Kick-off memo: robotic deburring cell for truck axle housings

An integrator is equipping one truck-axle plant and needs a robotic cell that takes the burr off the bowl opening of its housings, now ground by hand. We supply the six-axis arm, the work holding and the tool storage. The integrator adds fence, extraction, control cabinet and site connections. Plan for 10 cells a year.

The housing is given: 2200 mm long, 130 kg, tube ends 200 mm across with a 100 mm bore, give or take 2 mm on the outside. One end face has two 16.2 mm holes, 25 mm deep, on a 144 mm circle. The bowl opening is 370 mm.

Needs:
- Two housings for each loading, put in by hoist and safe before they are clamped. Half a turn of a housing in 5 s. Nothing may come loose if the air fails.
- 150 kg at the arm's tool flange, since heavier tools will follow. Existing tools fit ISO 9409-1-160-6-M10.
- The arm changes tools unattended, from storage that keeps grinding dust off. An operator can swap a worn tool while the arm keeps working, with safety distances to ISO 13857.
- A second arm can be added later without new floor work.
- The standing equipment fits 5 x 5 m with every access open. Apart from the arm, it stays under 3.5 m because of the crane. Total mass with two housings is at most 7 t.
- 400 V, 24 V and air at 8 bar are on site. Expect chips, oil mist and an ordinary workshop floor.

Works cost should stay near 300,000 euros without fence and cabinet.

We are a robot and special-machine builder with our own machining, sheet-metal, welding, paint and assembly shops. Regular suppliers cover castings, forgings, gears, extrusions, mouldings, printed parts, drives and pneumatics.

The designer's answer:

**What a 2.2 m housing does to the floor plan**

With a drive at one end, a support at the other and room to open, a holder is about 3.16 m long. Two lying end to end take 6.3 m, and the site has 5 m. Upright on the floor frame they reach about 3.44 m, which leaves 60 mm under the crane, and nothing presses the housing into a rest while the hoist lets go.

I lean both housings 30° against one A-shaped tower. Across its axis the weight then gives 130 x 9.81 x sin 30° = 640 N, which presses the housing into a rest. The holders reach 3.06 m clamped and 3.16 m open. The tower is 3320 mm wide and 400 mm deep.

**Holding a housing that nobody has clocked**

The hoist lowers the housing onto a live centre and into an advanced vee. The vee sits near the lower end and bears 640 x 1.09 / 0.28 = 2.5 kN, against 3.0 kN from its cylinder. A driven head closes on the top end along two profile rails. Its 115 mm stroke leaves 58 mm of end play after both spigots, enough to lift the housing off.

Fixed drive pins would need the operator to line up the holes. I use two sprung 16 mm pins at a radius of 72 mm. The head first stops short on its rod lock, the spindle creeps round until the pins drop in, and only then does the head clamp. The vee goes back 25 mm, and the tube turns about 17 mm clear.

- **Turning:** 54°/s through 165:1 is 1485 rpm, so a 1500 rpm motor suits. A bur asks for little torque. A later tool pushing with the force sensor's full 2.5 kN at 0.29 m asks 725 N m; the drive is rated 1160. Each pin then carries 1160 / (2 x 0.072) = 8.1 kN, or 40 MPa of shear.
- **Clamping:** an 80 mm cylinder pulls 2.7 kN. It opens with 3.0 kN against roughly 2.0 kN of head weight, an estimate. Its rod lock holds without air, and so does the tool changer.

**One arm for two bowls**

The arm stands to the right, in front of the tower. From axis 1 its wrist reaches 320 + 975 + √(887² + 200²) = 2204 mm. The right bowl is close. With the left housing turned 30° toward the arm, the far edge of its opening lies 2.70 m from axis 2. Stretched out, the bur reaches 2.77 m. Two arms would make this easy but spoil the cost, so the second stays an option: the left deck is drilled for it, and one tool table stands on its side.

**Six axes against 150 kg**

- **Axis 1** is vertical, so weight asks no torque of it. Its 9 kN m peak would give 150 kg at 2.40 m (864 kg m²) about 10 rad/s², less once the links take their share.
- **Axis 2** decides the arm. The payload alone gives 150 x 9.81 x 2.08 = 3.1 kN m; with the links I estimate 8.0. A balancer would relieve the drive but adds an assembly with its own bearings. I choose a 9 kN m reducer instead. The motor gives 45 x 261 x 0.8 = 9.4 kN m intermittently; its heat over a cycle is to be worked out.
- **Axis 3** needs an estimated 2.8 kN m and has 3.1.
- **Axes 4 and 5** each hold 150 x 9.81 x 0.2 = 294 N m from the payload, against 730 rated. Axis 4 has two spur stages, 51:1 together, axis 5 a bevel gearbox and three gears.
- **Axis 6** has 410 N m, which holds 150 kg 0.28 m off its axis.

The bought reducers of axes 1, 2, 3 and 6 bring their own main bearings. The forearm turns in two taper roller bearings. At the peak of 17.5 kN m the lower arm's narrowest section sees about 45 MPa.

**Castings where it is hollow, plate where it is flat**

The arm's links are curved, hollow and full of bores. Sand-cast ductile iron suits ten a year, with 1.5° of draft and about 3 mm of stock on machined faces. The wrist housing and its covers are aluminium, which saves weight far out on the arm; the small tilting housing stays iron. Both wrist covers come from one pattern and are drilled differently.

Tower and floor frame would need huge patterns. The cost aim decides for laser-cut S235 plate, welded. Many plates serve left and right by being turned over. Rail seats are milled 2 mm deep after welding, because weld shrinkage would twist the slides. Stands are sawn square tube.

**Air and cables through turning joints**

The harness rises through the hollow first reducer, runs inside the lower arm and passes through the forearm tube. The turbine spindle takes 6 l/s, so its hose is 12 x 9 mm. Axis 4 twists ±300° over 910 mm, which I judge too much for that hose, so four 6 x 4 hoses take over there. From 6.3 bar at the regulator I estimate 6.0 bar at the spindle. Air and field bus cross axis 6 in a rotary union. The positioner cables run in energy chains.

The drives' current limits can't sense a motor smothered in chips and oil, so each winding has a thermistor that stops its drive. Its two cores share the resolver's cable and plug.

**Tools under lids, and a drawer with a back door**

Each tool table has two nests under a lid. An 18 kg lid with its centre 0.30 m from the hinge needs 53 N m when shut. Two 32 mm cylinders give 78 there, and 66 fully open, where the lid needs only about 11.

The operator's drawer slides out 640 mm. A shutter on the arm's side stays down while it is out, and laps a sill by 8 mm. The drawer unlocks only with the shutter down. The shutter opens only with the drawer locked and the light curtain clear. A 25 mm cylinder lifts it with up to 227 N. A fixed guard leaves 4 mm over the drawer's front.

**Building it, and getting back in**

Floor frame, tower and pedestal are welded and painted, with the seats on the last two milled in between. The frame is anchored, and the others are bolted to it. Slides, heads and supports follow. The arm is built from the turning frame outward, with the wrist made up aside, then set on two guide sleeves and held by four M24. Tables and drawer station come last. Manholes open the tower, a hatch gives access to the resolver unit's battery, and split hub covers open the harness. Gauge holes restore each axis's zero.

**Check against the memo**

- Two housings, hoist loading: missed. Room and seats are there. A tube 2 mm off size and 1 mm out of true stands 16 mm off at its top; the drive ring's cone catches 18. The hold before clamping and the pins' search for their holes are to be tested. A caught sling that pulls its upper end square to the tube with 640 x 1.09 / 2.19 = 319 N lifts a housing off its vee, so a catch must hold the tube there until the head has closed, and again before it opens. Its drive, its way clear of the turning tube and the switch that frees the head are to be worked out. The model doesn't have this or the changes named below yet; all of them hold up its release.
- Half a turn in 5 s: 3.3 s at full speed plus ramps; to be tested.
- Air failure: rod lock and changer hold; to be tested.
- Both bowl openings: within reach, but the left has only 70 mm in hand, so tool angles there are to be tested. The left tube's lower end is out of reach and waits for the second arm.
- 150 kg: missed for tools on the changer. On the bare flange it isn't shown: axis 3 reaches its rating with the load's centre about 0.2 m ahead of the face, by an estimate that a sum of the links' pieces must replace. Tools on the changer start 0.25 m ahead, so they must be lighter. Does the buyer accept 110 kg for all that the flange carries, centred 0.4 m ahead of it? That asks 110 x 9.81 x 0.6 = 647 N m of axes 4 and 5, whose 730 leave 83 for the wrist's own weight, still to be summed. More takes stronger axes 3 to 5.
- ISO 9409-1 flange: met on the bare arm, with six M10 on a 160 mm circle and a 100 mm pilot; missed on the changer. With union, sensor and changer on it, existing tools need an adapter to the changer's tool plate. To be worked out is a neck that passes the nests' 136 mm forks while the 200 mm flange hangs below them.
- Dust-protected storage: missed. The lids cover the tools from above, but the tables' sides are open. Sheet must close them and the rear up to the lid, and the arm must lift the tools out over it, by more than 0.51 m. That path, and how the sheet clears the lids' cylinders, are to be worked out; then the storage is to be tested, like the unattended change. The left table's tools wait for the second arm.
- Tool swap while running: interlocks are designed in, and the cabinet floor's 8 mm slots lie 97 mm under the bur, where ISO 13857 asks for 20; to be validated on site. I estimate that the arm reaches the drawer's nest with axis 3 at 68° of its 70°, so that is to be tested too. The shutter's inductive switch sees aluminium only to about 2.6 mm, so the guides, which let it stand 2.1 mm off, must be changed before they wear by 0.5 mm.
- Second arm: the deck and the holes for six M24 floor anchors are ready; the anchors must be set along with the frame's. An emergency stop pulls the worst with 15 kN, which the site's concrete must be shown to hold.
- Floor: met, about 4.45 x 4.48 m of 5 x 5 with the drawer out.
- Height: met, 3.16 m of 3.5 with the heads open.
- Mass: met, specified at 5.5 t; a sum by pieces gives about 5.9 t, and even 0.26 t of housings on top would keep it under 7 t.
- Supplies: met. Motors run on 400 V, brakes and controls on 24 V. Arm and tower regulate 8 bar down. The tables' valves would need a 6 bar line, which the site doesn't have, so each table has its own regulator on its valve box.
- Chips and oil mist: not shown. Hoods, covers and seals are drawn; the bought parts' protection classes are to be checked, and the whole tested.
- Cost: not costed. It must be summed before anything is ordered. Welded plate, turned-over parts, the shared cover pattern and the single arm serve it.

One more point stays open. The axis 1 stop pin folds in a crash and must then be replaced. It takes up 1600 J in 10°, and 150 kg at 2.40 m and 100°/s alone bring 864 x 1.75² / 2 = 1320 J. The shares of the links and of the motor's rotor must be added, and the pin strengthened if it falls short.

design.py (build123d, millimetres) builds the pieces and their assembly, and ends with product, the parts list, where each made piece names the folder of its shop programs. Its other words: bodies: what moves as one, the first standing still; joins: how the copies of a body hold; joints: a tree, each at 0 in the pose drawn; stops: copies that meet at the end of a range; loops: pins that close a linkage; couples: gears, screws, belts and cables; springs: their two ends; order: each copy with the way it comes from, and how far; show: about six seconds of the product at work; stands: false if it is held, hung or bolted down; mounted: what a wall, door or bench holds; yearly: how many are made in a year; spec: the ratings, loads, sizes and flows of such a product; drives: what moves each axis; tools: tool points with their payload; harnesses: wires and cables with their ends, holds and runs, cut to length. Part 1 of 7:

FILE: design.py
"""Robotic deburring cell for axle housings: six-axis arm, tower with two positioners, two tool tables, drawer station."""
from collections import defaultdict, namedtuple
from contextlib import contextmanager
from math import acos, atan2, cos, degrees, dist, hypot, pi, radians, sin, tan

from build123d import *


# Materials and finishes
STEEL, SHEET, SHAFT_STEEL, TOUGH_STEEL, GEAR_STEEL = "mild steel S235", "steel DC01", "steel C45", "alloy steel 42CrMo4", "case-hardening steel 16MnCr5"
IRON, GREY_IRON, CAST_ALU, ALU, CLEAR_SHEET, RUBBER = "ductile iron", "cast iron", "aluminium A356", "aluminium 6061-T6", "acrylic", "rubber NBR"
ACETAL, PRINTED, GUARD_SHEET, SPRING_STEEL = "acetal (POM)", "PA12", "PC", "spring steel"
ORANGE, BLUE, WHITE, GREY, DARK = "#ee6a2e paint", "#05405a paint", "#e6e6de paint", "#85888b paint", "#2b2b2d paint"
PALE, LILAC, BLACKENED, ANODISED = "#d5dde2 paint", "#aeb2c2 paint", "blackened steel", "anodised aluminium"

X, Y, Z = Vector(1, 0, 0), Vector(0, 1, 0), Vector(0, 0, 1)
LEAD_IN, DRAFT, STOCK, SEAT_DEPTH, PRESSURE_ANGLE = 0.6, 1.5, 3, 2, 20
EDGE_BREAK = 0.3  # on cut edges that a hand meets; the programs give it and the solids leave it out
BACKLASH = 0.02

# ISO 4762 by thread size: pitch, head diameter, key, clearance hole. Class 12.9 on reducers and gears, else 8.8; all are set with thread locker.
CAP_SCREW = {3: (0.5, 5.5, 2.5, 3.4), 4: (0.7, 7, 3, 4.5), 5: (0.8, 8.5, 4, 5.5), 6: (1, 10, 5, 6.6), 8: (1.25, 13, 6, 9), 10: (1.5, 16, 8, 11),
             12: (1.75, 18, 10, 13.5), 16: (2, 24, 14, 17.5), 20: (2.5, 30, 17, 22), 24: (3, 36, 19, 25)}
SCREW_LENGTHS = (6, 8, 10, 12, 16, 20, 25, 30, 35, 40, 45, 50, 55, 60, 70, 80, 90, 100, 110, 120)
RIVET_NUT = {4: (6.1, 10), 5: (7.1, 12), 6: (9.1, 14)}  # by thread size: hole, length
DOWELS = {"Tool dowel": (8, 16), "Flange dowel": (10, 20), "Gear case dowel": (10, 30), "Cover dowel": (8, 16)}  # diameter, length
DOWEL_SLOT = {d: (d + 2, d + 0.03, d / 2 - 0.1) for d in (8, 10)}  # by the dowel's diameter: length, width, corner radius
GAUGE_HOLE, OIL_PLUG = (4.5, 6), 12  # diameter and depth; thread
CLAMPING_HOLE = 6.6  # holds a plate down while its seats are milled

# A round piece: the z where it starts, then (diameter, z where that step ends) outside and inside, and the chamfers outside and inside its far end.
Turned = namedtuple("Turned", "start outside inside nose mouth", defaults=[(), LEAD_IN, LEAD_IN])
# A seat machined into a casting: the middle of its floor, the way it faces, its diameter or (length, width, corner radius),
# the height of the metal that comes off, and the diameter that is clear before. A fit is an H7 bore with a lead-in at its mouth.
Seat = namedtuple("Seat", "floor way size height cored lead", defaults=[0, 0])
Fit = namedtuple("Fit", Seat._fields, defaults=[0, LEAD_IN])
# A servo motor: across flats, length, corner chamfer, flange thickness, pilot, shaft, shaft length, bolt circle, screw, size of the power plug, y of the power and the signal socket,
# and the diameter of its magnets as a share of its width
Motor = namedtuple("Motor", "flats length corner flange pilot shaft shaft_length bolt_circle screw plug sockets magnets", defaults=[23, (-22, 22), 0.5])

# Arm: axes and drive units
ARM_SEAT, ARM_HEADING = (1120, -1485, 520), 157
SHOULDER_OUT, SHOULDER_UP, LOWER_ARM, ELBOW_OFFSET, FOREARM, WRIST_TO_FLANGE = 320, 680, 975, 200, 887, 200
RANGES = {1: (-170, 170), 2: (-65, 140), 3: (-180, 70), 4: (-300, 300), 5: (-130, 130), 6: (-300, 300)}
RATINGS = {1: (3600, 9000, 100), 2: (9000, 17500, 90), 3: (3100, 7800, 90), 4: (730, 1900, 150), 5: (730, 1500, 120), 6: (410, 1000, 190)}  # N m rated and peak, degrees a second
RATIOS = {1: 185, 2: 261, 3: 201, 5: 100, 6: 126}  # of the bought reducers
# The windings keep the back EMF under 360 V at the axes' top speeds: 3083, 3915, 3015, 1273, 4444 and 3990 rpm at the motors.
BIG_SERVO = "AC servo motor 400 V 3100 rpm 23 N m 12 A, 7.5 kW intermittent, with 24 V brake, resolver, winding thermistor, 630 V M23 power socket and M23 signal socket"
# The arm has no balancer: motor and reducer of axis 2 are sized to hold it level with its payload.
LONG_SERVO = "AC servo motor 400 V 4000 rpm 45 N m 30 A, 18.8 kW intermittent, with 24 V brake, resolver, winding thermistor, 630 V M40 power socket and M23 signal socket"
ROLL_SERVO = "AC servo motor 400 V 1400 rpm 15 N m 5 A, 2.2 kW, with 24 V brake, resolver, winding thermistor, 630 V M23 power socket and M23 signal socket"
TILT_SERVO = "AC servo motor 400 V 4500 rpm 4 N m 4 A, 1.9 kW intermittent, with 24 V brake, resolver, winding thermistor, 600 V power socket and screened M8 signal socket"
FLANGE_SERVO = "AC servo motor 400 V 4000 rpm 4 N m 3 A, 1.7 kW intermittent, with 24 V brake, resolver and winding thermistor"
BIG_MOTOR, LONG_MOTOR = Motor(180, 240, 45, 22, 130, 32, 58, 215, 12), Motor(180, 310, 45, 22, 130, 32, 58, 215, 12, 40, magnets=0.57)
ROLL_MOTOR, FLANGE_MOTOR = Motor(130, 230, 24, 14, 110, 28, 40, 145, 8, sockets=(-12, 26)), Motor(86, 190, 24, 10, 80, 14, 30, 100, 6, sockets=[0])
TILT_MOTOR, TILT_SOCKETS = FLANGE_MOTOR._replace(sockets=[]), [(47, 20, 21), (47, 20, 39)]  # power and signal
SHAFT_END_THREAD = {14: 5, 24: 8, 32: 12}  # DIN 332-2, by shaft diameter
MOTOR_SOCKET, SOCKET_HEIGHT = 60, 12  # along the motor from its flange, and out of its side
PINION_SHANK, PINION_PIN = (18, 32), (5, 28, 20)  # diameter and length; the cross pin also has its distance from the shaft's end
FLANGE_MOTOR_SEAT = 100  # ahead of the wrist centre

# Arm: cycloidal reducers, each with its mounting face on z = 0 and its output toward +z; the carrier's collar is the main bearing
CASE_1 = Turned(-10, [(399.8, 0), (480, 70), (410, 155)], [(380, 39), (340.1, 69.95), (380.1, 130.05), (340.1, 155)])
CARRIER_1 = Turned(0, [(286, 40), (340, 70), (380, 130), (340, 160), (179.85, 165)], [(130, 14), (124, 165)])
CASE_2 = Turned(-90, [(374, -70), (389.8, 0), (456, 30), (330, 55)], [(300.1, -55.05), (330.1, 20.05), (280.1, 55)])
CARRIER_2 = Turned(-88, [(300, -55), (330, 20), (280, 65), (99.96, 70)], [(44, -10), (0, 70)])
CASE_3 = Turned(-55, [(239.8, 0), (290, 25), (236, 38)], [(200.1, -20.05), (220.1, 20.05), (200.1, 38)])
CARRIER_3 = Turned(-53, [(200, -20), (220, 20), (200, 45), (99.96, 50)], [(44, 25), (0, 50)])
CASE_6 = Turned(-10, [(124, 0), (160, 20), (128, 59)], [(80, -5), (40, 9), (104.1, 24.95), (116.1, 50.05), (104.1, 59)])
CARRIER_6 = Turned(10, [(104, 25), (116, 50), (104, 61), (39.96, 65)], [(24, 45), (0, 65)])
CASE_SCREWS = {1: (12, 445, 16), 2: (12, 420, 16), 3: (10, 266, 12), 6: (8, 143, 8)}  # size, bolt circle, count
CARRIER_SCREWS = {1: (16, 270, 12), 2: (16, 170, 18), 3: (12, 165, 12), 6: (10, 76, 6)}
OIL_PORTS = {1: (CASE_1, 90, 52, 10, 32), 2: (CASE_2, 90, 65, 15, 15), 3: (CASE_3, 60, 37, 12, 12), 6: (CASE_6, 90, 30, 10, 10)}  # through the flange: angle, depth, z of filler and drain
REDUCER_1, REDUCER_2 = "hollow cycloidal reducer 185:1, 4.9 kN m, with main bearings, seal and oil ports", "cycloidal reducer 261:1, 9 kN m, with main bearings, seal and oil ports"
REDUCER_3, REDUCER_6 = "cycloidal reducer 201:1, 3.1 kN m, with main bearings, seal and oil ports", "cycloidal reducer 126:1, 412 N m, with main bearings, seal and oil ports"

# Arm: base
BASE_PARTING, BASE_TOP, BASE_CEILING, FOOT_PITCH, FOOT_SIZE, FOOT_HEIGHT = 28, 215, 178, 524, 150, 45
BASE_DRUM = [(0, BASE_PARTING), (320, BASE_PARTING), (315, 195, 12), (190, 203), (182, BASE_TOP + STOCK), (0, BASE_TOP + STOCK)]  # radius, height
BASE_ROOM = [(0, -40), (304, -40), (306, BASE_PARTING), (301, 181, 14), (180, 186), (168, BASE_CEILING - STOCK), (65, BASE_CEILING - STOCK), (62, 270), (0, 270)]
BASE_REAR, REAR_BOX_WIDTH, REAR_BOX_TOP, BASE_WALL = -625, 340, 225, 14
BASE_RIBS, BASE_RIB, FOOT_RIB, STOP_BLOCK = 24, (205, 306, -15, 15), (182, 212, 215, 335), (-325, -255, -22, 22)
CONNECTOR_WINDOW, HATCH, HATCH_AT = (250, 60, 190), (130, 220, 15), -480  # width, bottom, top; length, width, corner
BASE_SEATS = [Seat((0, 0, BASE_TOP), Z, 400, 4, 120), Fit((0, 0, BASE_TOP - 6), Z, 180, 6, 120), Seat((0, 0, BASE_CEILING), -Z, 320, 4, 120)]
FOOT_SEATS = [Seat((x * FOOT_PITCH / 2, y * FOOT_PITCH / 2, 0), -Z, (160, 160, 12), 4) for x in (-1, 1) for y in (-1, 1)]
FOOT_SEATS += [Fit((k * FOOT_PITCH / 2, -k * FOOT_PITCH / 2, 10), -Z, 35, 10) for k in (-1, 1)]
WASHER_SEATS = [Seat((x * FOOT_PITCH / 2, y * FOOT_PITCH / 2, FOOT_HEIGHT - SEAT_DEPTH), Z, 48, 3) for x in (-1, 1) for y in (-1, 1)]
FOOT_DATUM = Seat((FOOT_PITCH / 2 + FOOT_SIZE / 2 + 12, FOOT_PITCH / 2, FOOT_HEIGHT + 1), -Z, (26, 170, 11), 50)
CONNECTOR_PLATE, HATCH_COVER, BOARD_TRAY = (300, 170, 10), (170, 260, 20), [(0, -28), (0, -58), (-230, -58)]
POWER_SOCKET, SIGNAL_SOCKETS, AIR_INLET = (-55, 25), [(85, 25), (35, 42)], (30, -5)
BULKHEAD_X, BULKHEAD_TOP, BULKHEAD_WIDTH, ENTRY_Z, ENTRY_WINDOW, ENTRY_PITCH, GASKET = -325, 168.5, 303, 135, (36, 112, 5), 56, 2
GUIDE_SLEEVE, FOOT_WASHER = (25, 35, 18), (25, 44, 4)
BRAKE_BOARD, BOARD_HOLES, BOARD_SPACER = (130, 90), (120, 80), 7
KEYPAD, KEYPAD_X, KEYPAD_HEIGHT, KEYPAD_LEAD = (44, 212, 5), -35, 6, (0, 70)
KEYS, KEY_WELL = [(0, 28 * k) for k in range(-3, 4)], 21  # one for each axis, and the enabling key
BASE_EARTHS = {"earth": (-575, 100), "strap": (-575, -20)}  # under the roof of the connector box

# Arm: turning frame, from its face on the first reducer
TURRET_SEAT, TURRET_RADIUS, TURRET_DECK, MOTOR_1_OUT, STOP_PIN_OUT = 375, 235, 62, -165, 300
SHOULDER_Z, SHOULDER_RADIUS, SHOULDER_LEFT, SHOULDER_RIGHT, MOTOR_2_SEAT = SHOULDER_UP - TURRET_SEAT, 232, 68, -85, 35
SHOULDER_WEB = [(70, -5), (335, -5), (440, 70), (505, 170), (SHOULDER_OUT, SHOULDER_Z), (92, 280)]
SHOULDER_POCKETS = [[(98, 46, 12), (252, 46, 12), (252, 185, 12), (112, 250, 12)], [(338, 46, 12), (380, 46, 12), (440, 98, 12), (338, 145, 12)]]  # the stop pin's boss stands between them
STOP_SOCKET, STOP_SCREW_Z = (45, 100), 55  # diameter and depth; the screw that keeps the pin in
DECK_SECTION = [(0, -5.5), (245, -1), (245, 63.5), (0, 68), (-245, 63.5), (-245, -1)]
GUARD_AT, CABLE_ARM_AT = (25, 175), (-20, -190)
TURRET_UNDERSIDE = [Seat((45, 0, 0), -Z, (650, 490, 40), 9), Fit((0, 0, 11), -Z, 400, 11, 380), Fit((STOP_PIN_OUT, 0, STOP_SOCKET[1]), -Z, *STOP_SOCKET),
                    Seat((0, 0, 34), -Z, 150, 3, 118), Fit((0, 0, 50), -Z, 130, 16, 118)]
TURRET_TOP = [Seat((MOTOR_1_OUT, 0, TURRET_DECK), Z, (190, 190, 24), 9), Fit((MOTOR_1_OUT, 0, TURRET_DECK - 5), Z, 130, 5, 118)]
TURRET_PADS = [Seat((*GUARD_AT, TURRET_DECK), Z, (230, 130, 12), 9), Seat((*CABLE_ARM_AT, TURRET_DECK), Z, (100, 170, 12), 9)]
SHOULDER_ROOM = 382  # as cast, round the second reducer
SHOULDER_REDUCER_SEATS = [Seat((SHOULDER_OUT, SHOULDER_RIGHT, SHOULDER_Z), -Y, 466, 4, SHOULDER_ROOM - 2), Fit((SHOULDER_OUT, -14, SHOULDER_Z), -Y, 390, 71, SHOULDER_ROOM - 2)]
SHOULDER_MOTOR_SEATS = [Seat((SHOULDER_OUT, MOTOR_2_SEAT, SHOULDER_Z), Y, 260, 4, 118), Fit((SHOULDER_OUT, MOTOR_2_SEAT - 6, SHOULDER_Z), Y, 130, 6, 118)]
TURRET_SEATS = TURRET_UNDERSIDE + SHOULDER_REDUCER_SEATS + SHOULDER_MOTOR_SEATS + TURRET_TOP + TURRET_PADS
STOP_PIN = Turned(-143, [(STOP_SOCKET[0], 0), (STOP_SOCKET[0] - 0.04, STOP_SOCKET[1])])
CENTRE_TUBE, CENTRE_SEAL = Turned(-20, [(110, 34), (130.09, 50)], [(102, 50)]), (110, 130, 12)
DECK_LINER = Turned(-24, [(102.1, 50), (116, 70), (134, 78)], [(92, 78)], mouth=6)
DECK_CAP, DECK_CAP_HOLE = Turned(70, [(139, 80)], [(133, 78), (0, 80)]), (38, (-3, -10))
GUARD_SECTION, GUARD_WIDTH = [(-50, 0), (25, 0), (25, 215), (-5, 215)], 205
CABLE_ARM = [(-45, 80, 8), (-45, -210, 8), (45, -210, 8), (45, 80, 8)]

# Arm: end stops, which meet 2 degrees past the ranges of axes 2 and 3; angles run from the front upward
LIMIT_RADII, LIMIT_BLOCK_ARC, LIMIT_BLOCK_HEIGHT, LIMIT_BLOCKS, LIMIT_PAD = (170, 226), 54, 60, (191.25, 258.75), (50, 40, 15)
SHOULDER_DOG, SHOULDER_DOG_STEPS = 82.5, [(125, 200, 8, -153), (172, 230, 11, -131)]  # a rib and the dog on it: radii, half angle, face
LIMIT_PIN, LIMIT_BUFFER, LIMIT_PIN_OUT, ELBOW_DOG, LIMIT_LEAD = Turned(-30, [(45, 0), (40.09, 36)]), (43.5, 55, 28), 182, 3, 18
ELBOW_LIMITS, LIMIT_LUG = (ELBOW_DOG + RANGES[3][0] - LIMIT_LEAD, ELBOW_DOG + RANGES[3][1] + LIMIT_LEAD), [(125, -46), (214, -30, 26), (214, 30, 26), (125, 46)]
DOG_AT, *LIMITS_AT = [(LIMIT_PIN_OUT * cos(radians(angle)), LIMIT_PIN_OUT * sin(radians(angle))) for angle in (ELBOW_DOG, *ELBOW_LIMITS)]

# Arm: lower arm, from axis 2
ARM_MIDDLE, ARM_THICKNESS, ARM_WALL, ARM_CORNER, HUB_DIAMETER, HUB_ROOM = -268, 104, 13, 22, 280, 236
ARM_ROWS = [(0, -125, 128), (140, -132, 160), (290, -134, 156), (470, -108, 150), (640, -82, 146), (810, -92, 142), (LOWER_ARM, -118, 128)]  # height, rear, front
ARM_OUTSIDE, HUB_FACES, HUB_FLOORS = -325, (-150, -210), (-185, -236)
PANEL_FACE, PANEL_BOSSES = -210, [(-50, 565), (110, 510), (-50, 800), (40, 800)]
SERVICE_HOLE, SERVICE_BORE = (-35, 630), 32  # air and field bus pass here, to the air panel and back
ARM_HORN = [(100, 900), (225, 985, 6), (225, 1003, 6), (100, 1030)]
HUB_INNER_SEATS = [seat for z, y in zip((0, LOWER_ARM), HUB_FACES) for seat in (Seat((0, y, z), Y, 290, 4, 90), Fit((0, y - 6, z), Y, 100, 6, 90))]
HUB_OUTER_SEATS = [seat for z, y in zip((0, LOWER_ARM), HUB_FLOORS) for seat in (Seat((0, ARM_OUTSIDE, z), -Y, 290, 4, 230), Seat((0, y, z), -Y, 198, 4, 90))]
GATE_PAD = Seat((0, ARM_MIDDLE + 20, -155), -Y, (74, 26, 11), 40)  # where the metal is poured in
DOG_SEATS = [kind((DOG_AT[0], HUB_FACES[1] - depth, LOWER_ARM + DOG_AT[1]), Y, d, depth or 4) for kind, d, depth in ((Seat, 76, 0), (Fit, 40, 38))]
LOWER_ARM_SEATS = HUB_OUTER_SEATS + [GATE_PAD] + HUB_INNER_SEATS + DOG_SEATS + [Seat((x, PANEL_FACE, z), Y, 44, 4) for x, z in PANEL_BOSSES]
HUB_COVER, HUB_COVER_SCREWS, GLAND_HOLE = 274, 257, 40

# Arm: elbow housing and the gears of axis 4, from axis 3
HOUSING_REAR, HOUSING_FRONT, ELBOW_FACE, MOTOR_3_SEAT, ELBOW_DRUM, HOSE_PAD, HORN_FACE = -95, 185, -165, -85, 300, 312, -155
BARREL = [(-102, 0), (-102, 105), (118, 105, 8), (134, 119, 6), (192, 117), (192, 0)]  # along the forearm, radius
ELBOW_HORN, LUG_BACK = [(110, 10), (262, 52, 8), (262, 72, 8), (110, 125)], -112
ELBOW_REDUCER_SEATS = [Seat((0, ELBOW_FACE, 0), -Y, 304, 4, 230), Seat((0, -109, 0), -Y, 230, 4, 118), Fit((0, -109, 0), -Y, 240, 56, 228)]
ELBOW_MOTOR_SEATS = [Seat((0, MOTOR_3_SEAT, -6), Y, (186, 174, 11), 4, 60), Fit((0, MOTOR_3_SEAT - 5, 0), Y, 130, 5, 118)]
BARREL_FRONT_SEATS = [Seat((HOUSING_FRONT, 0, ELBOW_OFFSET), X, 246, 7, 160), Fit((135, 0, ELBOW_OFFSET), X, 180, 50, 154)]
BARREL_REAR_SEATS = [Seat((HOUSING_REAR, 0, ELBOW_OFFSET), -X, (256, 252, 48), 42), Fit((-73, 0, ELBOW_OFFSET), -X, 165, 22, 154)]
LIMIT_SEATS = [kind((x, ELBOW_FACE + depth, z), -Y, d, depth or 4) for x, z in LIMITS_AT for kind, d, depth in ((Seat, 124, 0), (Fit, 40, 38))]
ELBOW_SEATS = ELBOW_REDUCER_SEATS + LIMIT_SEATS + ELBOW_MOTOR_SEATS + BARREL_REAR_SEATS + BARREL_FRONT_SEATS + [Seat((10, 0, HOSE_PAD), Z, (170, 130, 12), 14)]
FRONT_BEARING, REAR_BEARING, LAYSHAFT_BEARING = (130, 180, 32), (120, 165, 29), (20, 47, 14)
OIL_PLUGS = [(10, -122), (10, 122)]  # drain and filler
WRIST_NECK = 126  # the fifth motor goes in through this bore, and its tail lies in it beside the cables
FOREARM_TUBE = Turned(-160, [(119.96, -103), (120.02, -70), (124, 132), (130.02, 167), (150, 347), (186, 367), (139.84, 372)], [(70, 250), (WRIST_NECK, 372)])
GEAR_CASE = [(-142, -62, 30), (-58, -150, 30), (70, -150, 30), (258, -95, 25), (258, 45, 25), (175, 122, 30), (62, 152, 30), (-62, 152, 30), (-142, 62, 30)]
GEAR_PLATE, GEAR_COVER, GEAR_COVER_WALL, MOTOR_4_AT = 40, 97, 10, (185, -25)
GEAR_COVER_SCREWS = [(-56, 136), (-128, 57), (-128, -57), (-53, -133), (66, -135), (160, -109), (240, -80), (240, 36), (168, 110), (62, 137)]
GEAR_COVER_DOWELS, GEAR_PLATE_RING = [(115, 124), (113, -122)], (188, 12)  # on the ring ten screws and two dowels
MOTOR_TEETH, WHEEL_TEETH = (1.25, 14, 0.3, -28, -7), (1.25, 104, -0.3, -27, -7)  # module, teeth, shift, from, to
LAYSHAFT_TEETH, TUBE_TEETH = (2.5, 14, 0.3, -68, -27), (2.5, 96, -0.3, -65, -30)  # 50.9 : 1 in all
FIRST_CENTRES, SECOND_CENTRES = MOTOR_TEETH[0] * (MOTOR_TEETH[1] + WHEEL_TEETH[1]) / 2, TUBE_TEETH[0] * (LAYSHAFT_TEETH[1] + TUBE_TEETH[1]) / 2
LAYSHAFT_ANGLE = atan2(*MOTOR_4_AT[::-1]) + acos((SECOND_CENTRES ** 2 + hypot(*MOTOR_4_AT) ** 2 - FIRST_CENTRES ** 2) / (2 * SECOND_CENTRES * hypot(*MOTOR_4_AT)))
LAYSHAFT_AT = (SECOND_CENTRES * cos(LAYSHAFT_ANGLE), SECOND_CENTRES * sin(LAYSHAFT_ANGLE))
GEAR_COVER_INSIDE = [Seat((58, 0, 0), Z, (420, 330, 40), 4), Seat((*LAYSHAFT_AT, -70), Z, 74, 4), Fit((*LAYSHAFT_AT, -84), Z, 47, 14), Seat((*LAYSHAFT_AT, -86), Z, 40, 2)]
GEAR_COVER_SEATS = GEAR_COVER_INSIDE + [Seat((58, 0, -GEAR_COVER), -Z, (420, 330, 40), 4), Fit((0, 0, 10 - GEAR_COVER), -Z, 90, 10), Seat((0, 0, -81), -Z, 76, 6)]
GEAR_PLATE_FITS = [Fit((0, 0, GEAR_PLATE - 7), Z, REAR_BEARING[1] + 0.14, 7), Fit((*MOTOR_4_AT, GEAR_PLATE - 5), Z, ROLL_MOTOR.pilot, 5), Fit((*LAYSHAFT_AT, LAYSHAFT_BEARING[2]), -Z, *LAYSHAFT_BEARING[1:])]
GEAR_COVER_SLOT = Seat((*GEAR_COVER_DOWELS[1], -17), Z, (*DOWEL_SLOT[10][1::-1], DOWEL_SLOT[10][2]), 17)  # for the second dowel, along the line from the first
GEAR_PLATE_SLOT = Seat((-GEAR_PLATE_RING[0] / 2, 0, GEAR_PLATE - 17), Z, DOWEL_SLOT[10], 17)  # likewise
MOTOR_PINION = Turned(-28, [(20.75, MOTOR_TEETH[4]), (PINION_SHANK[0] + 0.03, PINION_SHANK[1])])
PINION_BLEND = (15, 25, MOTOR_TEETH[4] + 1)  # from under the teeth's root up to the shank, clear of the hob: diameter, radius, where it starts to rise
LAYSHAFT = Turned(-84, [(20.01, -69), (26, -68), (41.5, -27), (26.03, 0), (20.01, 14)])
LAYSHAFT_WHEEL, LAYSHAFT_KEY = Turned(-27, [(131.75, -7)], [(26, -7)]), (8, 7, 18)
TUBE_GEAR = Turned(-103, [(70, -65), (243.5, -30), (138, 32)], [(56, -25), (120, 32)])
TUBE_LINER = Turned(-78, [(56.1, 0), (68, 6)], [(46, 6)], mouth=5)
KEY_SEAT = Seat((9, 0, -14), X, (LAYSHAFT_KEY[0], LAYSHAFT_KEY[2], 3.9), 5)
WHEEL_KEYWAY = (8, 16.3, -27, -7)

# Arm: wrist, from the wrist centre
WRIST_REAR, WRIST_SIDE, FORK_GAP, FORK_ROOT, GEAR_FLOOR, MOTOR_5_SEAT = -520, 132, 84, -198, 114, 104
WRIST_OUTLINE = [(-487, -92, 10), (-300, -107, 900), (107, -107, 106), (107, 107, 106), (-300, 107, 900), (-487, 92, 10)]
COVER_OUTLINE = [(-481, -89, 20), (-300, -103, 900), (103, -103, 102), (103, 103, 102), (-300, 103, 900), (-481, 89, 20)]
COVER_HEIGHT, COVER_RIM, COVER_BOSSES = 30, 16, [(-80, -80), (-80, 80), (-420, -73), (-420, 73)]
# Round the oil of axis 5 stand 22 M6, at most 11 diameters apart
RIM_SCREWS_OUT, RIM_SCREW_PITCH = 95, 65
RIM_SCREWS = [(RIM_SCREWS_OUT * cos(radians(angle)), RIM_SCREWS_OUT * sin(radians(angle))) for angle in (18, 54)]
RIM_SCREWS += [(-k * RIM_SCREW_PITCH, RIM_SCREWS_OUT) for k in range(5)] + [(-325, 93), (-390, 88), (-452, 83), (-473, 30)]
RIM_SCREWS += [(x, -y) for x, y in RIM_SCREWS]
# At the peak of axis 5 the teeth carry 18.8 kN: 480 MPa at their roots and 1490 MPa on the pinion's flanks.
GEAR_BACK, GEAR_FRONT = 118, 148
RIM_TEETH, IDLER_TEETH, PINION_TEETH = [(4, teeth, 0, GEAR_BACK, GEAR_FRONT) for teeth in (40, 39, 18)]
IDLER_X = -RIM_TEETH[0] * (RIM_TEETH[1] + IDLER_TEETH[1]) / 2
PINION_X = IDLER_X - RIM_TEETH[0] * (IDLER_TEETH[1] + PINION_TEETH[1]) / 2
TRUNNION_BEARING, TRUNNION_SEAL, IDLER_BEARING, TRUNNION_SEAT = (70, 100, 20), (68, 85, 8), (70, 110, 20), 96
SEAL_SEAT, SEAL_SHOULDER = 87, 76  # trunnion and oil both press the seal onto this shoulder
WRIST_SIDES = [Seat((-192, side * WRIST_SIDE, 0), Y * side, (630, 230, 40), 4) for side in (-1, 1)]
WRIST_GEAR_ROOM = [Seat((0, -GEAR_FLOOR, 0), -Y, 174, 18), Seat((IDLER_X, -GEAR_FLOOR, 0), -Y, 170, 18), Seat((PINION_X - 3, -MOTOR_5_SEAT, 0), -Y, (146, 172, 12), 28)]
IDLER_SEAT = Fit((IDLER_X, 4 - GEAR_FLOOR, 0), -Y, 80, 4)
WRIST_BORES = [Fit((0, side * y, 0), Y * side, d, top - y) for side in (-1, 1) for y, d, top in ((TRUNNION_SEAT, TRUNNION_BEARING[1], GEAR_FLOOR), (SEAL_SEAT, TRUNNION_SEAL[1], TRUNNION_SEAT))]
WRIST_BORES += [Seat((0, side * (FORK_GAP - 2), 0), Y * side, SEAL_SHOULDER, SEAL_SEAT - FORK_GAP + 2, 60) for side in (-1, 1)]
CLAMP_BRIDGE, BRIDGE_SEAT = (24, 152, 10), Seat((-395, 100, 0), Y, (26, 156, 11), WRIST_SIDE - 100)
WRIST_CABLE_ROOM = [Seat((-85, GEAR_FLOOR, 0), Y, (290, 116, 20), 18), Seat((0, GEAR_FLOOR, 0), Y, 174, 18), BRIDGE_SEAT]
WRIST_SEATS = WRIST_SIDES + WRIST_GEAR_ROOM + [IDLER_SEAT] + WRIST_CABLE_ROOM + WRIST_BORES + [Seat((WRIST_REAR, 0, 0), -X, 196, 7, 120), Fit((WRIST_REAR + 6, 0, 0), -X, 140, 6, 110)]
WRIST_COVER_SEATS, PINION_RELIEF = [Seat((-192, 0, 0), -Z, (620, 220, 40), 4)], Seat((PINION_X, 0, COVER_HEIGHT - 3), -Z, 32, 5)
COVER_DOWELS = COVER_BOSSES[1::2]
WRIST_COVER_SLOT = Seat((*COVER_DOWELS[1], 10), -Z, DOWEL_SLOT[8], 10)  # for the second dowel, along the line from the first
WRIST_OUTLET, WRIST_FILLER = (-250, 0, COVER_HEIGHT + 2), (-440, 0, COVER_HEIGHT + 2)  # axis 4 turns the filler down to drain
OUTLET_PORTS = {"bus": (-12, 17), "air": (10, 19)}  # place and diameter
TILT_SIDE, TILT_PILOT, TILT_FRONT, TILT_REAR, TILT_ROOM = 80, 76, 110, -125, 116
TRUNNION_LANDS = [(TRUNNION_SEAL[0] - 0.04, TRUNNION_SEAT - 1), (69.96, TRUNNION_SEAT + 3)]  # the seal's own land passes the bearing untouched
GEAR_TRUNNION = Turned(TILT_PILOT, TRUNNION_LANDS + [(70.02, 116), (80, GEAR_BACK), (168, GEAR_FRONT)])
CABLE_TRUNNION = Turned(TILT_PILOT, TRUNNION_LANDS + [(70.02, 117), (80, 122)], [(36, 122)])
IDLER, IDLER_STUD = Turned(GEAR_BACK, [(164, GEAR_FRONT)], [(132, 123), (109.98, 143), (102, GEAR_FRONT)]), Turned(GEAR_FLOOR - 4, [(79.97, 123), (70.02, 143)])
IDLER_RING, IDLER_RING_SCREWS, PINION_CAP = (102, 131, 3), (4, 121, 6), (46, 3)
TRUNNION_CIRCLE, TRUNNION_DOWEL = 46, (14, 32)  # four screws and two dowels
TILT_PINION, PINION_SPLINE = Turned(GEAR_BACK, [(80, GEAR_FRONT)], [(31.98, GEAR_FRONT)]), (8, 32, 36, 6)  # ISO 14: splines, minor and major diameter, width
SPLINE_PLAY = (0.02, 0.4)  # on the flanks and over the tips
# 4 N m through 100 x 40 / 18 at 87% gives 770 N m at axis 5.
TILT_DRIVE = "sealed bevel planetary gearbox 100:1, size 120, splined shaft, 400 N m, peak 800 N m and 22 kN radial"
GEARBOX_HALF, GEARBOX_LENGTH, GEARBOX_INPUT = 60, 150, 98  # the input lies so far behind the output flange
MOTOR_PLATE, MOTOR_PLATE_SCREWS = (-74, 68, -85.95, 85.95, 12), [(x, y) for x in (-58, -24, 10) for y in (-74, 74)]
GEARBOX_PILOT, GEARBOX_SCREWS = Fit((0, 0, GEAR_FLOOR - MOTOR_5_SEAT), -Z, 70, GEAR_FLOOR - MOTOR_5_SEAT), [(x, y) for x in (-46, -14, 18) for y in (-50, 50)]
TILT_BODY = [(TILT_REAR - 7, 0), (TILT_REAR - 7, 72), (-60, 79, 200), (TILT_FRONT + 7, 80), (TILT_FRONT + 7, 0)]
TILT_SIDES = [seat for side in (-1, 1) for seat in (Seat((0, side * TILT_SIDE, 0), Y * side, 170, 4), Fit((0, side * TILT_PILOT, 0), Y * side, TRUNNION_SEAL[0], 4))]
TILT_SEATS = TILT_SIDES + [Seat((0, 52, 0), Y, 36, 24), Seat((TILT_REAR, 0, 0), -X, 160, 7, 110), Seat((TILT_FRONT, 0, 0), X, 176, 7, 110), Fit((TILT_FRONT - 11, 0, 0), X, 124, 11, 110)]
TILT_COVER, TILT_COVER_SCREWS = 144, 130
TOOL_FLANGE, FLANGE_CIRCLE = Turned(-9, [(120, 0), (200, 20)], [(40, 12), (100, 20)]), 160  # ISO 9409-1-160-6-M10: pilot 100 H7, dowel 10 H7

# Arm: air panel and hose guide
PANEL = [(-165, 300), (245, 300), (245, 490), (215, 490), (215, 844, 10), (-165, 844, 10)]
PANEL_THICKNESS, TRAY_SECTION, TRAY_BOTTOM, TRAY_HEIGHT = 5, [(245, 0), (245, 110), (-165, 110), (-165, 0)], 300, 190
HOSE_BRACKET, HOSE_BRACKET_LENGTH, HOSE_PLATE = [(-48, 0), (-48, 70), (48, 70), (48, 0)], 105, [(-70, -55, 8), (30, -55, 8), (30, -125, 8), (90, -125, 8), (90, 55, 8), (-70, 55, 8)]
HOSE_RAIL = Turned(0, [(28, 255)])
FILTER_ELBOW = 123  # from the line filter's middle to each of its push-in elbows

# Tool side of the flange
UNION = "rotary feed-through for a 160 robot flange, 2 air ways of 10 and 3 mm bore, 4 slip rings"
UNION_ROTOR = Turned(-6, [(99.96, 0), (184, 10), (194, 20), (184, 30), (200, 50)], [(94, 4), (60, 50)])
UNION_SLOT = Seat((FLANGE_CIRCLE / 2, 0, 12), -Z, DOWEL_SLOT[10], 12)  # the pilot centres the union, so the flange's dowel stands in a radial slot
UNION_STATOR = Turned(1, [(210, 29)], [(184.1, 9.95), (194.1, 20.05), (184.1, 29)])
STAY_POST, STAY_SLEEVE, TORQUE_STAY, CAMERA_FLAT = (0, 116), 30, [(40, 50), (40, 72), (12, 96), (12, 128, 8)], 96
CHANGER_ADAPTER, TOOL_DOWEL_OUT = Turned(-5, [(59.95, 0), (190, 20)], [(40, 20)]), 55  # sensor, adapter and changer each have a spigot and a dowel
TOOL_SLOTS = {side: Seat((side * TOOL_DOWEL_OUT, 0, 10), -Z, DOWEL_SLOT[8], 10) for side in (-1, 1)}  # radial, for that dowel
SENSOR_HEIGHT, MASTER_HEIGHT, TOOL_PLATE_HEIGHT, MASTER_SCREWS = 56, 69, 55, (170, 4, 45)
PARKING_PLATE, TOOL_PORT, TOOL_FOOT = (220, 150, 20), 49, Turned(0, [(124, 16), (72, 50)])
TOOL_BLADE, SPINDLE_ROOT, SPINDLE_TILT = [(-24, 0), (24, 0), (17, 60), (17, 170, 10), (-22, 170, 10), (-17, 60)], (-4, 140), 15
CHANGER = "pneumatic ball-lock tool changer, 150 kg, stays locked without air, with 24 V lock valve and air pass-throughs of 10 and 3 mm bore"
SPINDLE = "radially compliant air turbine motor for deburring with centring regulator, 340 W and 6 l/s at 6 bar, 40000 rpm, 6 mm collet with carbide bur"
CAMERA_AT = (-195, -160, 85)
CAMERA_BRACKET = [(-CAMERA_FLAT, 25), (-CAMERA_FLAT, CAMERA_AT[1]), (-245, CAMERA_AT[1])]

# What holds the arm's harness
CLAMP_HEIGHT, CLAMP_TOP, CLAMP_SCREWS = 35, 53, [(0, -22), (0, 22)]
TRUNK, ARM_BUNDLE, WRIST_BUNDLE, MAINS_BUNDLE, RESOLVER_BUNDLE, HEAD_BUNDLE = 32, 25, 21, 28, 13, 13
ELBOW_CABLE_ARM, GLAND_LENGTH = [(95, 308), (0, 308), (0, 180)], 28
LEAD_BUNDLE, LEAD_CLAMP_AT, LEAD_CLAMP_HEIGHT = 7, (-108, -38), 12
LEAD_DRUM, LEAD_DRUM_ARC, LEAD_TIE = (64, 3, 30), (-10, 265), (255, 24)  # diameter, wall and height; the wall's ends; angle and height of the tie
PLUG_BRACKET, PLUG_BRACKET_AT, PLUG_PLACES = [(0, 28), (0, 0), (28, 0)], (-208, GEAR_FLOOR, 27), {"power": (16, 11), "signal": (16, -10)}

# Floor frame and pedestal
BEAM_HALF, BEAM_FRONT, BEAM_REAR, BEAM_TOP, WEB, SLAB = 1660, -55, 690, 280, 15, 20
BEAM_FOOT, FOOT_GUSSET = (110, 150), [(0, 0), (110, 0), (110, 25), (20, 215), (0, 215)]
SIDE_BEAM, SIDE_BEAM_END, DECK_TOP = [(1550, 6), (1460, 205), (690, 205), (540, 6)], -1885, 225
DECK_EDGES, CROSS_DECK_DEPTH, CABLE_HOLE, DUCT_LID = (700, 1450), 595, 280, (220, 860)
# The floor cables of arm and tables pass from the rear through both webs and along the side beams; the lids give a hand its way in
DUCT_AT, DUCT_WINDOWS = (960, BEAM_FRONT - 10 - DUCT_LID[1] / 2), [(880, 1040, -700, -125), (880, 1040, -865, -740)]
WEB_WINDOW, BULKHEAD_WINDOW, WELL_PORT = (880, 1040, 30, 150), (610, 730, 20, 75), (50, 90)  # the port: diameter and height
SIDE_BEAM_LENGTH = BEAM_FRONT - SIDE_BEAM_END
SKIRT_SCREWS, SKIRT_SCREW_Z, WEB_SLOT = (-880, -356, -28, 542), 123, (257, 498, 224, 270)
PEDESTAL_PLATE, PEDESTAL_TUBE, PEDESTAL_HEIGHT, PEDESTAL_RIBS, PEDESTAL_RIB, PAD = 40, (406, 16), 205, 12, 120, (120, 10)
PEDESTAL_FOOT, PEDESTAL_HEAD = (660, 780, 150), (720, 720, 70)
PAD_SEATS = [Seat((0, 0, PAD[1]), Z, (PAD[0] + 10, PAD[0] + 10, 12), SEAT_DEPTH), Fit((0, 0, -0.5), Z, GUIDE_SLEEVE[1] - 0.03, PAD[1] + 0.5, 28)]
# An emergency stop tilts the pedestal with 32.5 kN m; about the beam's outer edge that is 15 kN on the worst of its six M24 floor anchors.
ANCHOR_PLATE, ANCHOR_RING, BULKHEAD_OUT = (600, 650, 25), (220, 6), 250

# Tower; on each flank, n is measured out from the workpiece's axis and s up along it from the bowl
TOWER_DEPTH, TOWER_FOOT, WING_TOP, COLUMN_HALF, TOWER_TOP, SKIN = 400, BEAM_TOP + SLAB, 965, 675, 2780, 10
BOWL_X, BOWL_Z, LEAN, FLANK_N, WING_N = 1375, 1490, 30, -500, -280
SIN_LEAN, COS_LEAN = sin(radians(LEAN)), cos(radians(LEAN))
WING_TOE = BOWL_Z + (WING_N - (BEAM_HALF - BOWL_X) * COS_LEAN) / SIN_LEAN
COLUMN_TOP = BOWL_Z + (FLANK_N - (COLUMN_HALF - BOWL_X) * COS_LEAN) / SIN_LEAN
WING_CORNER = BOWL_X + (WING_N - (WING_TOP - BOWL_Z) * SIN_LEAN) / COS_LEAN
APEX_HALF = BOWL_X + (FLANK_N - (TOWER_TOP - BOWL_Z) * SIN_LEAN) / COS_LEAN
TOWER_FACE = [(0, TOWER_FOOT), (BEAM_HALF, TOWER_FOOT), (BEAM_HALF, WING_TOE), (WING_CORNER, WING_TOP), (COLUMN_HALF, WING_TOP), (COLUMN_HALF, COLUMN_TOP), (APEX_HALF, TOWER_TOP), (0, TOWER_TOP)]
TOWER_INSIDE, FLANK_SPAN, WING_SPAN, CENTRE_STRIP = TOWER_DEPTH - 2 * SKIN, (540, 1830), (-1050, -456), (118, 340, 2600)
HOSE_HOLE_S, REST_LEAD_X, REST_LEAD_Z = 795, 1000, 860
MANHOLE, MANHOLE_COVER = (150, 520, 1050, 1550), (420, 550, 20)
TOWER_ENTRY, BAFFLES, BAFFLE_WINDOW = (260, 400), (640, 1010, 1680), (480, 240, 60)
COMB_DROP, COMB_TOOTH, COMB_TIE = 60, 12, 35
TOWER_LINES = {"servo": (-42, HEAD_BUNDLE), "earth": (-14, 6), "bus": (14, 5), "air": (42, 8)}  # place in the entry frame, and diameter
COVER_N, COVER_SPAN, COVER_LAP, HEAD_S, HEAD_STROKE, CLAMP_RESERVE = -330, (445, 1770), 18, 1485, 115, 10
COVER_DEPTH = COVER_N - FLANK_N
APEX_ROOF, APEX_TONGUE = [(202, 2862), (157, 2940)], [(32, 2730), (38, 2767)]
CAP_CLIP, WING_COVER, WING_COVER_S, COVER_END_FLANGE = (44, 56, 4), (230, 380, 5), -630, 65
FACE_SCREWS = [(305, 428), (395, 428), (425, 340), (1108, 428), (1198, 428), (1228, 340), (205, 2420)]

COLUMN_SCREWS, FLANGE_SCREWS = [(z, y) for z in (1078, 1314, 1550) for y in (-177, 177)], [(x, y) for x in (804, 1296) for y in (-235, 235)]

# Positioner slides
RAIL_SPAN, RAIL_GAUGE, RAIL_SECTION, RAIL_PITCH, RUNNER, RUNNER_PITCH = (1230, 1830), 240, (34, 29), 80, (110, 70, 48), 320
SADDLE, SADDLE_TOP, RISER, HEAD_FOOT_N = (420, 310), (240, 240), (160, 93), -325
CLAMP_CYLINDER = "air cylinder 80 x 125 with rod lock, feet and two position switches on one lead, 2700 N at 6 bar"
CYLINDER_AXIS, CYLINDER_REAR, CLAMP_PISTON = 54, -375, -335
# The seats are milled after welding; each gives its rail or runner a shoulder.
RAIL_SEATS = [Seat((sum(RAIL_SPAN) / 2, k * RAIL_GAUGE / 2, SLAB - SEAT_DEPTH), Z, (RAIL_SPAN[1] - RAIL_SPAN[0] + 30, RAIL_SECTION[0] + 0.2, 11), SEAT_DEPTH) for k in (-1, 1)]
RUNNER_SEATS = [Seat((0, k * (RAIL_GAUGE / 2 + 4.9), SEAT_DEPTH), -Z, (SADDLE[0] + 30, RUNNER[1] + 10, 11), SEAT_DEPTH) for k in (-1, 1)]
SADDLE_TABS, SADDLE_TOP_SEAT = (284, 120), Seat((0, 0, SLAB - SEAT_DEPTH), Z, (SADDLE_TOP[0] + 12, SADDLE_TOP[1] + 12, 12), SEAT_DEPTH, 70)

# Positioner heads, from the middle of the head
HEAD_WIDTH, HEAD_HALF, HEAD_NOSE, HEAD_MOTOR_SEAT, HEAD_FLANGE = 300, 85, 170, 5, 24
HEAD_HALF_OUTLINE = [(HEAD_FOOT_N - 5.5, 124, 6), (HEAD_FOOT_N + HEAD_FLANGE + 5.5, 124, 6), (HEAD_FOOT_N + HEAD_FLANGE + 5.5, HEAD_HALF + 5, 3), (HEAD_NOSE + 4, HEAD_HALF + 5, 12)]
HEAD_SCREW_SEATS = [Seat((HEAD_FOOT_N + HEAD_FLANGE + 13, 0, side * 92), Z * side, (26, 246, 11), 33) for side in (-1, 1)]
HEAD_FACES = HEAD_SCREW_SEATS + [Seat((0, 0, -HEAD_HALF), -Z, 248, 6, 190), Seat((-22, 0, HEAD_HALF), Z, (310, 246, 11), 6)]
HEAD_BORES = [Fit((0, 0, -24), -Z, 200, 61, 190), Seat((0, 0, HEAD_MOTOR_SEAT), Z, (140, 140, 16), 4, 60), Fit((0, 0, HEAD_MOTOR_SEAT - 5), Z, 110, 5, 100)]
HEAD_SEATS = HEAD_FACES + HEAD_BORES + [Seat((HEAD_FOOT_N, 0, 0), -X, (246, 290, 11), 8), Seat((-288, 0, 0), -X, 70, 37)] + [Seat((HEAD_NOSE - 2, y, 55), X, 40, 7) for y in (-110, 110)]
TURN_MOTOR = Motor(130, 200, 24, 14, 110, 24, 50, 145, 8)
TURN_SERVO = "AC servo motor 400 V 1500 rpm 8.3 N m 5 A, 1.3 kW, with 24 V brake, resolver, winding thermistor, 630 V M23 power socket and M23 signal socket"
TURN_CASE = Turned(-60, [(199.85, 0), (244, 20), (196, 30)], [(160.1, -25.05), (180.1, 15.05), (160.1, 30)])
TURN_CARRIER = Turned(-58, [(160, -25), (180, 15), (160, 35), (59.97, 45)], [(36, 5), (0, 45)])
TURN_REDUCER, TURN_RATIO, TURN_RATING = "cycloidal reducer 165:1, 1177 N m, with main bearings and seal", 165, (1160, 2354, 54)
HOOD_LINE, HOOD_WIDTH = [(125, 2), (100, 2), (100, 115), (30, 222), (-145, 222), (-145, 2), (-170, 2)], 230
HOOD_PLATE, HOOD_PLATE_SCREW = [(-126, 4), (-46, 4), (-46, 100, 20), (-126, 100, 20)], (-86, 72)
FACEPLATE, FACEPLATE_S, NECK, NECK_LENGTH, ADAPTER_PLATE = 450, 1347, (219, 20), 169, (310, 310, 80)
GUARD_HEIGHT, GUARD_ARC, AXLE_HALF, ADAPTER_THICKNESS = 95, 250, 1100, 50
DRIVE_RING, DRIVE_RING_SCREWS = Turned(-6, [(167.9, 0), (215, 30), (99.8, 65)], [(60, 65)], nose=18), (10, 190, 4)
# Two sprung pins slide in the drive ring. Each has a tail that guides its spring and ends its stroke, a head that keeps it in, and a shank with a tapered nose
DRIVE_PIN_OUT, DRIVE_PIN_SIZE, DRIVE_PIN_STROKE = 72, 16, 21
DRIVE_PIN = Turned(-23, [(15, -10), (20, DRIVE_RING.start), (DRIVE_PIN_SIZE - 0.04, 50)], nose=3)
PIN_SPRING, PIN_POCKET, PIN_LUG = (1.4, 19, 5, 42), 22, 34  # wire, outer diameter, active coils and free length
PIN_FLOOR = DRIVE_PIN.start - DRIVE_PIN_STROKE
PIN_SPRING_LENGTH = DRIVE_PIN.outside[0][1] - PIN_FLOOR
# Both ends of the welded adapter are faced and bored, so that the drive ring runs true with the reducer.
FACEPLATE_SEATS = [Seat((0, 0, SEAT_DEPTH), -Z, 170, SEAT_DEPTH, 54), Fit((0, 0, SLAB + 0.5), -Z, 60, SLAB + 0.5 - SEAT_DEPTH, 54)]
ADAPTER_BORE, ADAPTER_FACE, BETWEEN_LUGS = 140, ADAPTER_THICKNESS - SEAT_DEPTH, 2 * DRIVE_PIN_OUT - PIN_LUG
ADAPTER_SEATS = [Seat((0, 0, ADAPTER_FACE), Z, 217, SEAT_DEPTH, BETWEEN_LUGS), Fit((0, 0, ADAPTER_FACE - 8), Z, 168, 8, BETWEEN_LUGS)]
ADAPTER_SEATS += [Seat((k * DRIVE_PIN_OUT, 0, ADAPTER_FACE + PIN_FLOOR), Z, PIN_POCKET, -PIN_FLOOR - 8) for k in (-1, 1)]

# Lower supports, rests and workpieces
SUPPORT_BAR, SUPPORT_SPAN, SUPPORT_BACK = (60, 200), (-1200, -920), (-1200, -1000)
SUPPORT_CHEEK = [(-200, -1000), (-115, -1000), (-115, -1110), (-80, -1140), (60, -1140), (60, -1255), (-160, -1255), (-200, -1200)]
CENTRE_BLOCK, CENTRE_S, CENTRE_BEARING = (120, 110, 115), -1140, (40, 80, 45)
ANVIL_WAY, ANVIL_WAY_MIDDLE = 68, -64  # its diameter, and where the cuts from its two ends meet
CENTRE_BORES = [Seat((0, 0, -CENTRE_BEARING[2]), Z, *CENTRE_BEARING[1:]), Seat((0, 0, ANVIL_WAY_MIDDLE - 1), Z, ANVIL_WAY, 1 - ANVIL_WAY_MIDDLE - CENTRE_BEARING[2]),
                Seat((0, 0, ANVIL_WAY_MIDDLE), -Z, ANVIL_WAY, CENTRE_BLOCK[2] + ANVIL_WAY_MIDDLE)]
LIVE_CENTRE = Turned(-45, [(40.02, 0), (52, 4), (130, 40), (99.8, 62)], nose=10)
VEE_PLATE = [(-165, -100, 5), (-130, -125, 10), (-54.5, -125, 10), (-54.5, -87), (-111.5, -30), (-111.5, 30), (-54.5, 87), (-54.5, 125, 10), (-130, 125, 10), (-165, 100, 5)]
VEE_CYLINDER = "compact guided air cylinder 80 x 25 with piloted check valves and two position switches on one lead, 3000 N at 6 bar"
VEE_S, VEE_STROKE, VEE_BODY, VEE_YOKE, VEE_YOKE_SPAN = -820, 25, (90, 202, 82), (75, 198), (100, 122)
VEE_GUIDES, VEE_BODY_SCREWS = (30, 78), [(x, y) for x in (-25, 25) for y in (-52, 52)]  # the guide rods' diameter and place
VEE_HOOD, VEE_HOOD_SPAN = [(-170, 0), (-140, 0), (-140, 152), (140, 152), (140, 0), (170, 0)], (-995, -825)
REST_SPAN, REST_N, REST_WIDTH = (-282, -115), -410, 210
REST_FEET = [((WING_TOP - BOWL_Z - s * COS_LEAN) / SIN_LEAN, s) for s in REST_SPAN]
FEELER = "part presence feeler with fork, spring-return air cylinder 16 x 50 and two position switches on one lead, 24 V, 100 N at 6 bar"
FEELER_AT, FEELER_TIP, FEELER_BARREL = (52, 0), (10, 148.1), (14, 94)  # the tip: its ball, and how high that stands on the bowl
FEELER_STROKE, FEELER_RESERVE = 40, 10
REST_HOOD, REST_HOOD_SPAN = [(-115, -155), (-115, 0), (115, 0), (115, -155)], (-560, -415)
AXLE_TUBE, AXLE_BORE, BOWL_THICKNESS, BOWL_BORE, BOWL_BOLTS = 200, 100, 250, 370, (440, 12)
BOWL_QUARTER = [(262, 178, 85), (150, 215, 90), (92, 275, 90), (60, 300)]

# Cable chains and what stands on the tower's face
CHAIN_N, CHAIN_S, CHAIN_RADIUS, CHAIN_END, CHAIN_SECTION, CHAIN_OFF_FACE = -405, 1760, 82, 1600, (44, 80), 55
CHAIN, CHAIN_BRACKETS = "closed energy chain 44 x 80, radius 82, 578 long, with end brackets", (12, 6)  # their thickness at the fixed and the moving end
CHAIN_FOOT, CHAIN_BACK = [CHAIN_N + k * (CHAIN_RADIUS + CHAIN_SECTION[0] / 2 + bracket) for k, bracket in zip((-1, 1), CHAIN_BRACKETS)]
CHAIN_ANCHOR, ANCHOR_SPAN = [(-34, 0), (0, 0), (0, 95)], (1615, 1680)
BUS_MODULE_AT, EARTH_AT, SENSOR_HOLE_S = (335, 1400), (230, 1305), 490  # inside the tower
CABLE_ENTRY, EARS = (182, 2055), [(-35, 0), (35, 0)]
CHAIN_GUIDE, GUIDE_SPAN = [(CHAIN_BACK + 60, -50), (CHAIN_BACK, -50), (CHAIN_BACK, 105)], (1185, 1640)
POST_N, SIDE_ARM_S = -565, 643
LINEAR_UNIT = "guided linear unit with air cylinder 32 x 100, two 16 mm rods, end stop, flow controls and two position switches on one lead, pulls 415 N at 6 bar"
UNIT_SPAN, UNIT_BASE, UNIT_BLOCKS, UNIT_RODS, CARRIAGE = (-125, 417), 12, (-85, 165), (16, 20, 34), (96, 70, 90)  # the rods: diameter, offset, height
UNIT_STROKE, UNIT_AXIS, UNIT_BARREL, UNIT_PORTS, PORT_HOLE = 100, 60, 345, 260, 26
LEAD_BUSH = Turned(-SKIN - 2, [(24.5, -SKIN), (23, 0), (28, 4), (12, 16)], [(4.7, 16)])
SIDE_ARM = [(-42, -48, 8), (350, -48), (365, -28), (470, -35), (579, -81, 6), (594, -35, 6), (480, 15), (365, 28), (350, 48), (-42, 48, 8)]
POST_HOOD, POST_HOOD_SPAN = [(-102, 0), (-70, 0), (-70, 118), (85, 118), (85, 6)], (820, 1095)
VALVE_BOX, VALVE_PLATE, WINDOW_HEIGHT = (335, 1010), (370, 390), 490
VALVE_WINDOW, VALVE_ROOF = [(-215, 0), (-190, 0), (-190, 86)], [(0, 318), (0, 284), (95, 247)]
SHELVES, SHELF_WIDTH, SHELF_LINE = [(950, 755), (1200, 548)], 250, [(0, -110), (0, 0), (150, 0)]

# Tool tables, from the front left corner on the floor
TABLES, TABLE_LENGTH, TABLE_DEPTH, TABLE_TOP = [(-2057, -2912), (1033, -2912)], 1300, 600, 1085
TUBE, TUBE_WALL, TUBE_CORNER, FOOT_PLATE = 50, 3, 5, (130, 8)
LOW_RAIL, SHELF_RAIL, SIDE_RAIL, TABLE_POST_Y = 180, 585, 825, 255
LID_Z, LID_SPAN, LID_WINDOW, LID_OPENS = 1190, (-15, 690), (205, 1150, 115, 585), 68
LID_BAR, PANE_LAP, PANE_HOLE = 24, 35, 8.5  # the pane's wide holes let it grow with heat
LID_SCREWS, BOX_SCREWS = [(200, 10), (660, 10), (1120, 10), (45, 330), (1285, 330), (45, 650), (460, 650), (870, 650), (1285, 650)], [(z, y) for z in (34, 242) for y in (-17, -117)]
WINDOW_SIZE = (LID_WINDOW[1] - LID_WINDOW[0], LID_WINDOW[3] - LID_WINDOW[2])
PANE = (WINDOW_SIZE[0] + 2 * PANE_LAP, WINDOW_SIZE[1] + 2 * PANE_LAP, 8)
PANE_SCREWS = [(i * (PANE[0] - PANE_LAP) / 4, j * (PANE[1] - PANE_LAP) / 2) for i in range(-2, 3) for j in (-1, 0, 1) if j or i % 2 == 0]
LID_AXIS, LEVER_PIN, CYLINDER_FOOT, LEVER_X, LEVER_THICKNESS = (25, 1140), (89, -12), (196, 880), 36, 15
LEVER = [(-25, -22, 15), (112, -34, 15), (150, 50), (-25, 50)]
NEST_PINS, NEST_PIN_OFFSET, NEST_WIDTH, NESTS = 180, 55, 136, [(430, 380), (900, 380)]
LID_CYLINDER = "air cylinder 32 x 100 with rear eye, rod eye, piloted check valves and two position switches, 483 N at 6 bar"
TABLE_SHELF = [(60, -50, 5), (1310, -50, 5), (1310, -3), (1247, -3), (1247, 600), (60, 600)]
HINGE_PLATE, HINGE_BLOCK = (200, 90, 10), (80, 70, 30)
HINGE_PIN, CYLINDER_PIN = Turned(0, [(20.04, 15), (24.9, 46.5), (38, 50)]), Turned(0, [(10.03, 15), (11.95, 33), (18, 37)])
BOX_WIDTH, BOX_LENGTH, BOX_HEIGHT, GROMMETS = 232, 490, 280, {"Grommet": 30, "Large grommet": 56}
BOX_ENTRIES, BOX_LID_ENTRY = {"Grommet": (0, 108, 205), "Large grommet": (0, 195, 205)}, (-72, -223)

# Drawer station, from the front left corner on the floor
STATION_AT, STATION_WIDTH, STATION_DEPTH, STAND_TOP, BIN_RAIL, CABINET_TOP = (458, -3041), 415, 685, 785, 280, 1372
FRAME_TUBE, FRAME_LEAN, FRAME_FOOT_Y, FRAME_LENGTH, FRAME_WIDTH, JAMB_LENGTH = 40, 20, 650, 1240, 255, 640
SHUTTER_STROKE, SHUTTER_FOOT, SHUTTER_TOP, SHUTTER_ROD_X, SHUTTER_ROD_Y = 500, 25, 665, 150, 64
SHUTTER_BARREL = SHUTTER_STROKE + 70  # fully open, the shutter clears changer and sensor by 27 mm on their way into the nest
DRAWER_STAGE, SLIDE_LENGTH, SLIDE_Z, DRAWER_FRONT = 320, 590, 860, (390, 775, 1235)
GUSSET_TOP, GUSSET_FRONT, SEAM = 1028, (462, 500), 5
ROOF_REAR, GUSSET_REAR, SEAM_REAR = [FRAME_FOOT_Y - (z - STAND_TOP) * tan(radians(FRAME_LEAN)) for z in (CABINET_TOP, GUSSET_TOP, GUSSET_TOP + SEAM)]
FRAME_GUSSET = [(GUSSET_FRONT[0], STAND_TOP), (FRAME_FOOT_Y, STAND_TOP), (GUSSET_REAR, GUSSET_TOP), (GUSSET_FRONT[1], GUSSET_TOP)]
CABINET_SIDE = [(TUBE, STAND_TOP), (GUSSET_FRONT[0] - SEAM, STAND_TOP), (GUSSET_FRONT[1] - SEAM, GUSSET_TOP + SEAM), (SEAM_REAR, GUSSET_TOP + SEAM),
                (ROOF_REAR, CABINET_TOP), (TUBE, CABINET_TOP)]
CABINET_SCREWS = [(245, 808), (423, 808), (415, 1014), (415, 1038), (450, 1293)]
SIDE_SLOTS = [(490, 605, 850, 892), (500, 575, 915, 955), (515, 550, 975, 1012)]
SHUTTER_GUIDE = [(-10, 0), (10, 0), (10, 4.6), (22, 4.6), (22, 10), (-10, 10)]
SHUTTER_SWITCH_AT = (305, 24.5)  # on the sill and close to the shutter, as aluminium shortens its range
# The shutter closes with 74 N, its weight included.
SHUTTER_CYLINDER = "round air cylinder 25 x 500 with extended rod, piloted check valve, two position switches and a 1 bar regulator on the closing side, pulls 227 N at 6 bar"
# The drawer unlocks only while the shutter is down, and the shutter opens only while the drawer is locked and the light curtain is clear.
CURTAIN, CURTAIN_Z, LOCK, LOCK_Y = (28, 30, 450), 915, (120, 38, 40), 29
FRONT_GUARD, FRONT_GUARD_SCREWS = (8, STATION_WIDTH - 8, DRAWER_FRONT[2] + 4, CABINET_TOP - 30), (1260, 1320)
FLOOR_Z, FLOOR_SLOT, FLOOR_PITCH, FLOOR_ENTRY = STAND_TOP - TUBE + TUBE_CORNER, (8, 115, 3), (20, 128), (335, 605)
DRAWER_LOCK = "guard-locking safety switch with tongue, locks by spring, 24 V, two channels, PL e, holds 2500 N"
TELESCOPIC, TRAY_LENGTH = "pair of three-part telescopic ball slides with tie rod and hold-in detent, 590 long, 640 travel, 900 N", 570
DRAWER_HALF = STATION_WIDTH / 2 - TUBE - 23
HOLDER = [(-370, 0), (-170, 0), (-170, 110), (-128, 150), (-215, 265), (-240, 245), (-290, 90), (-370, 40)]
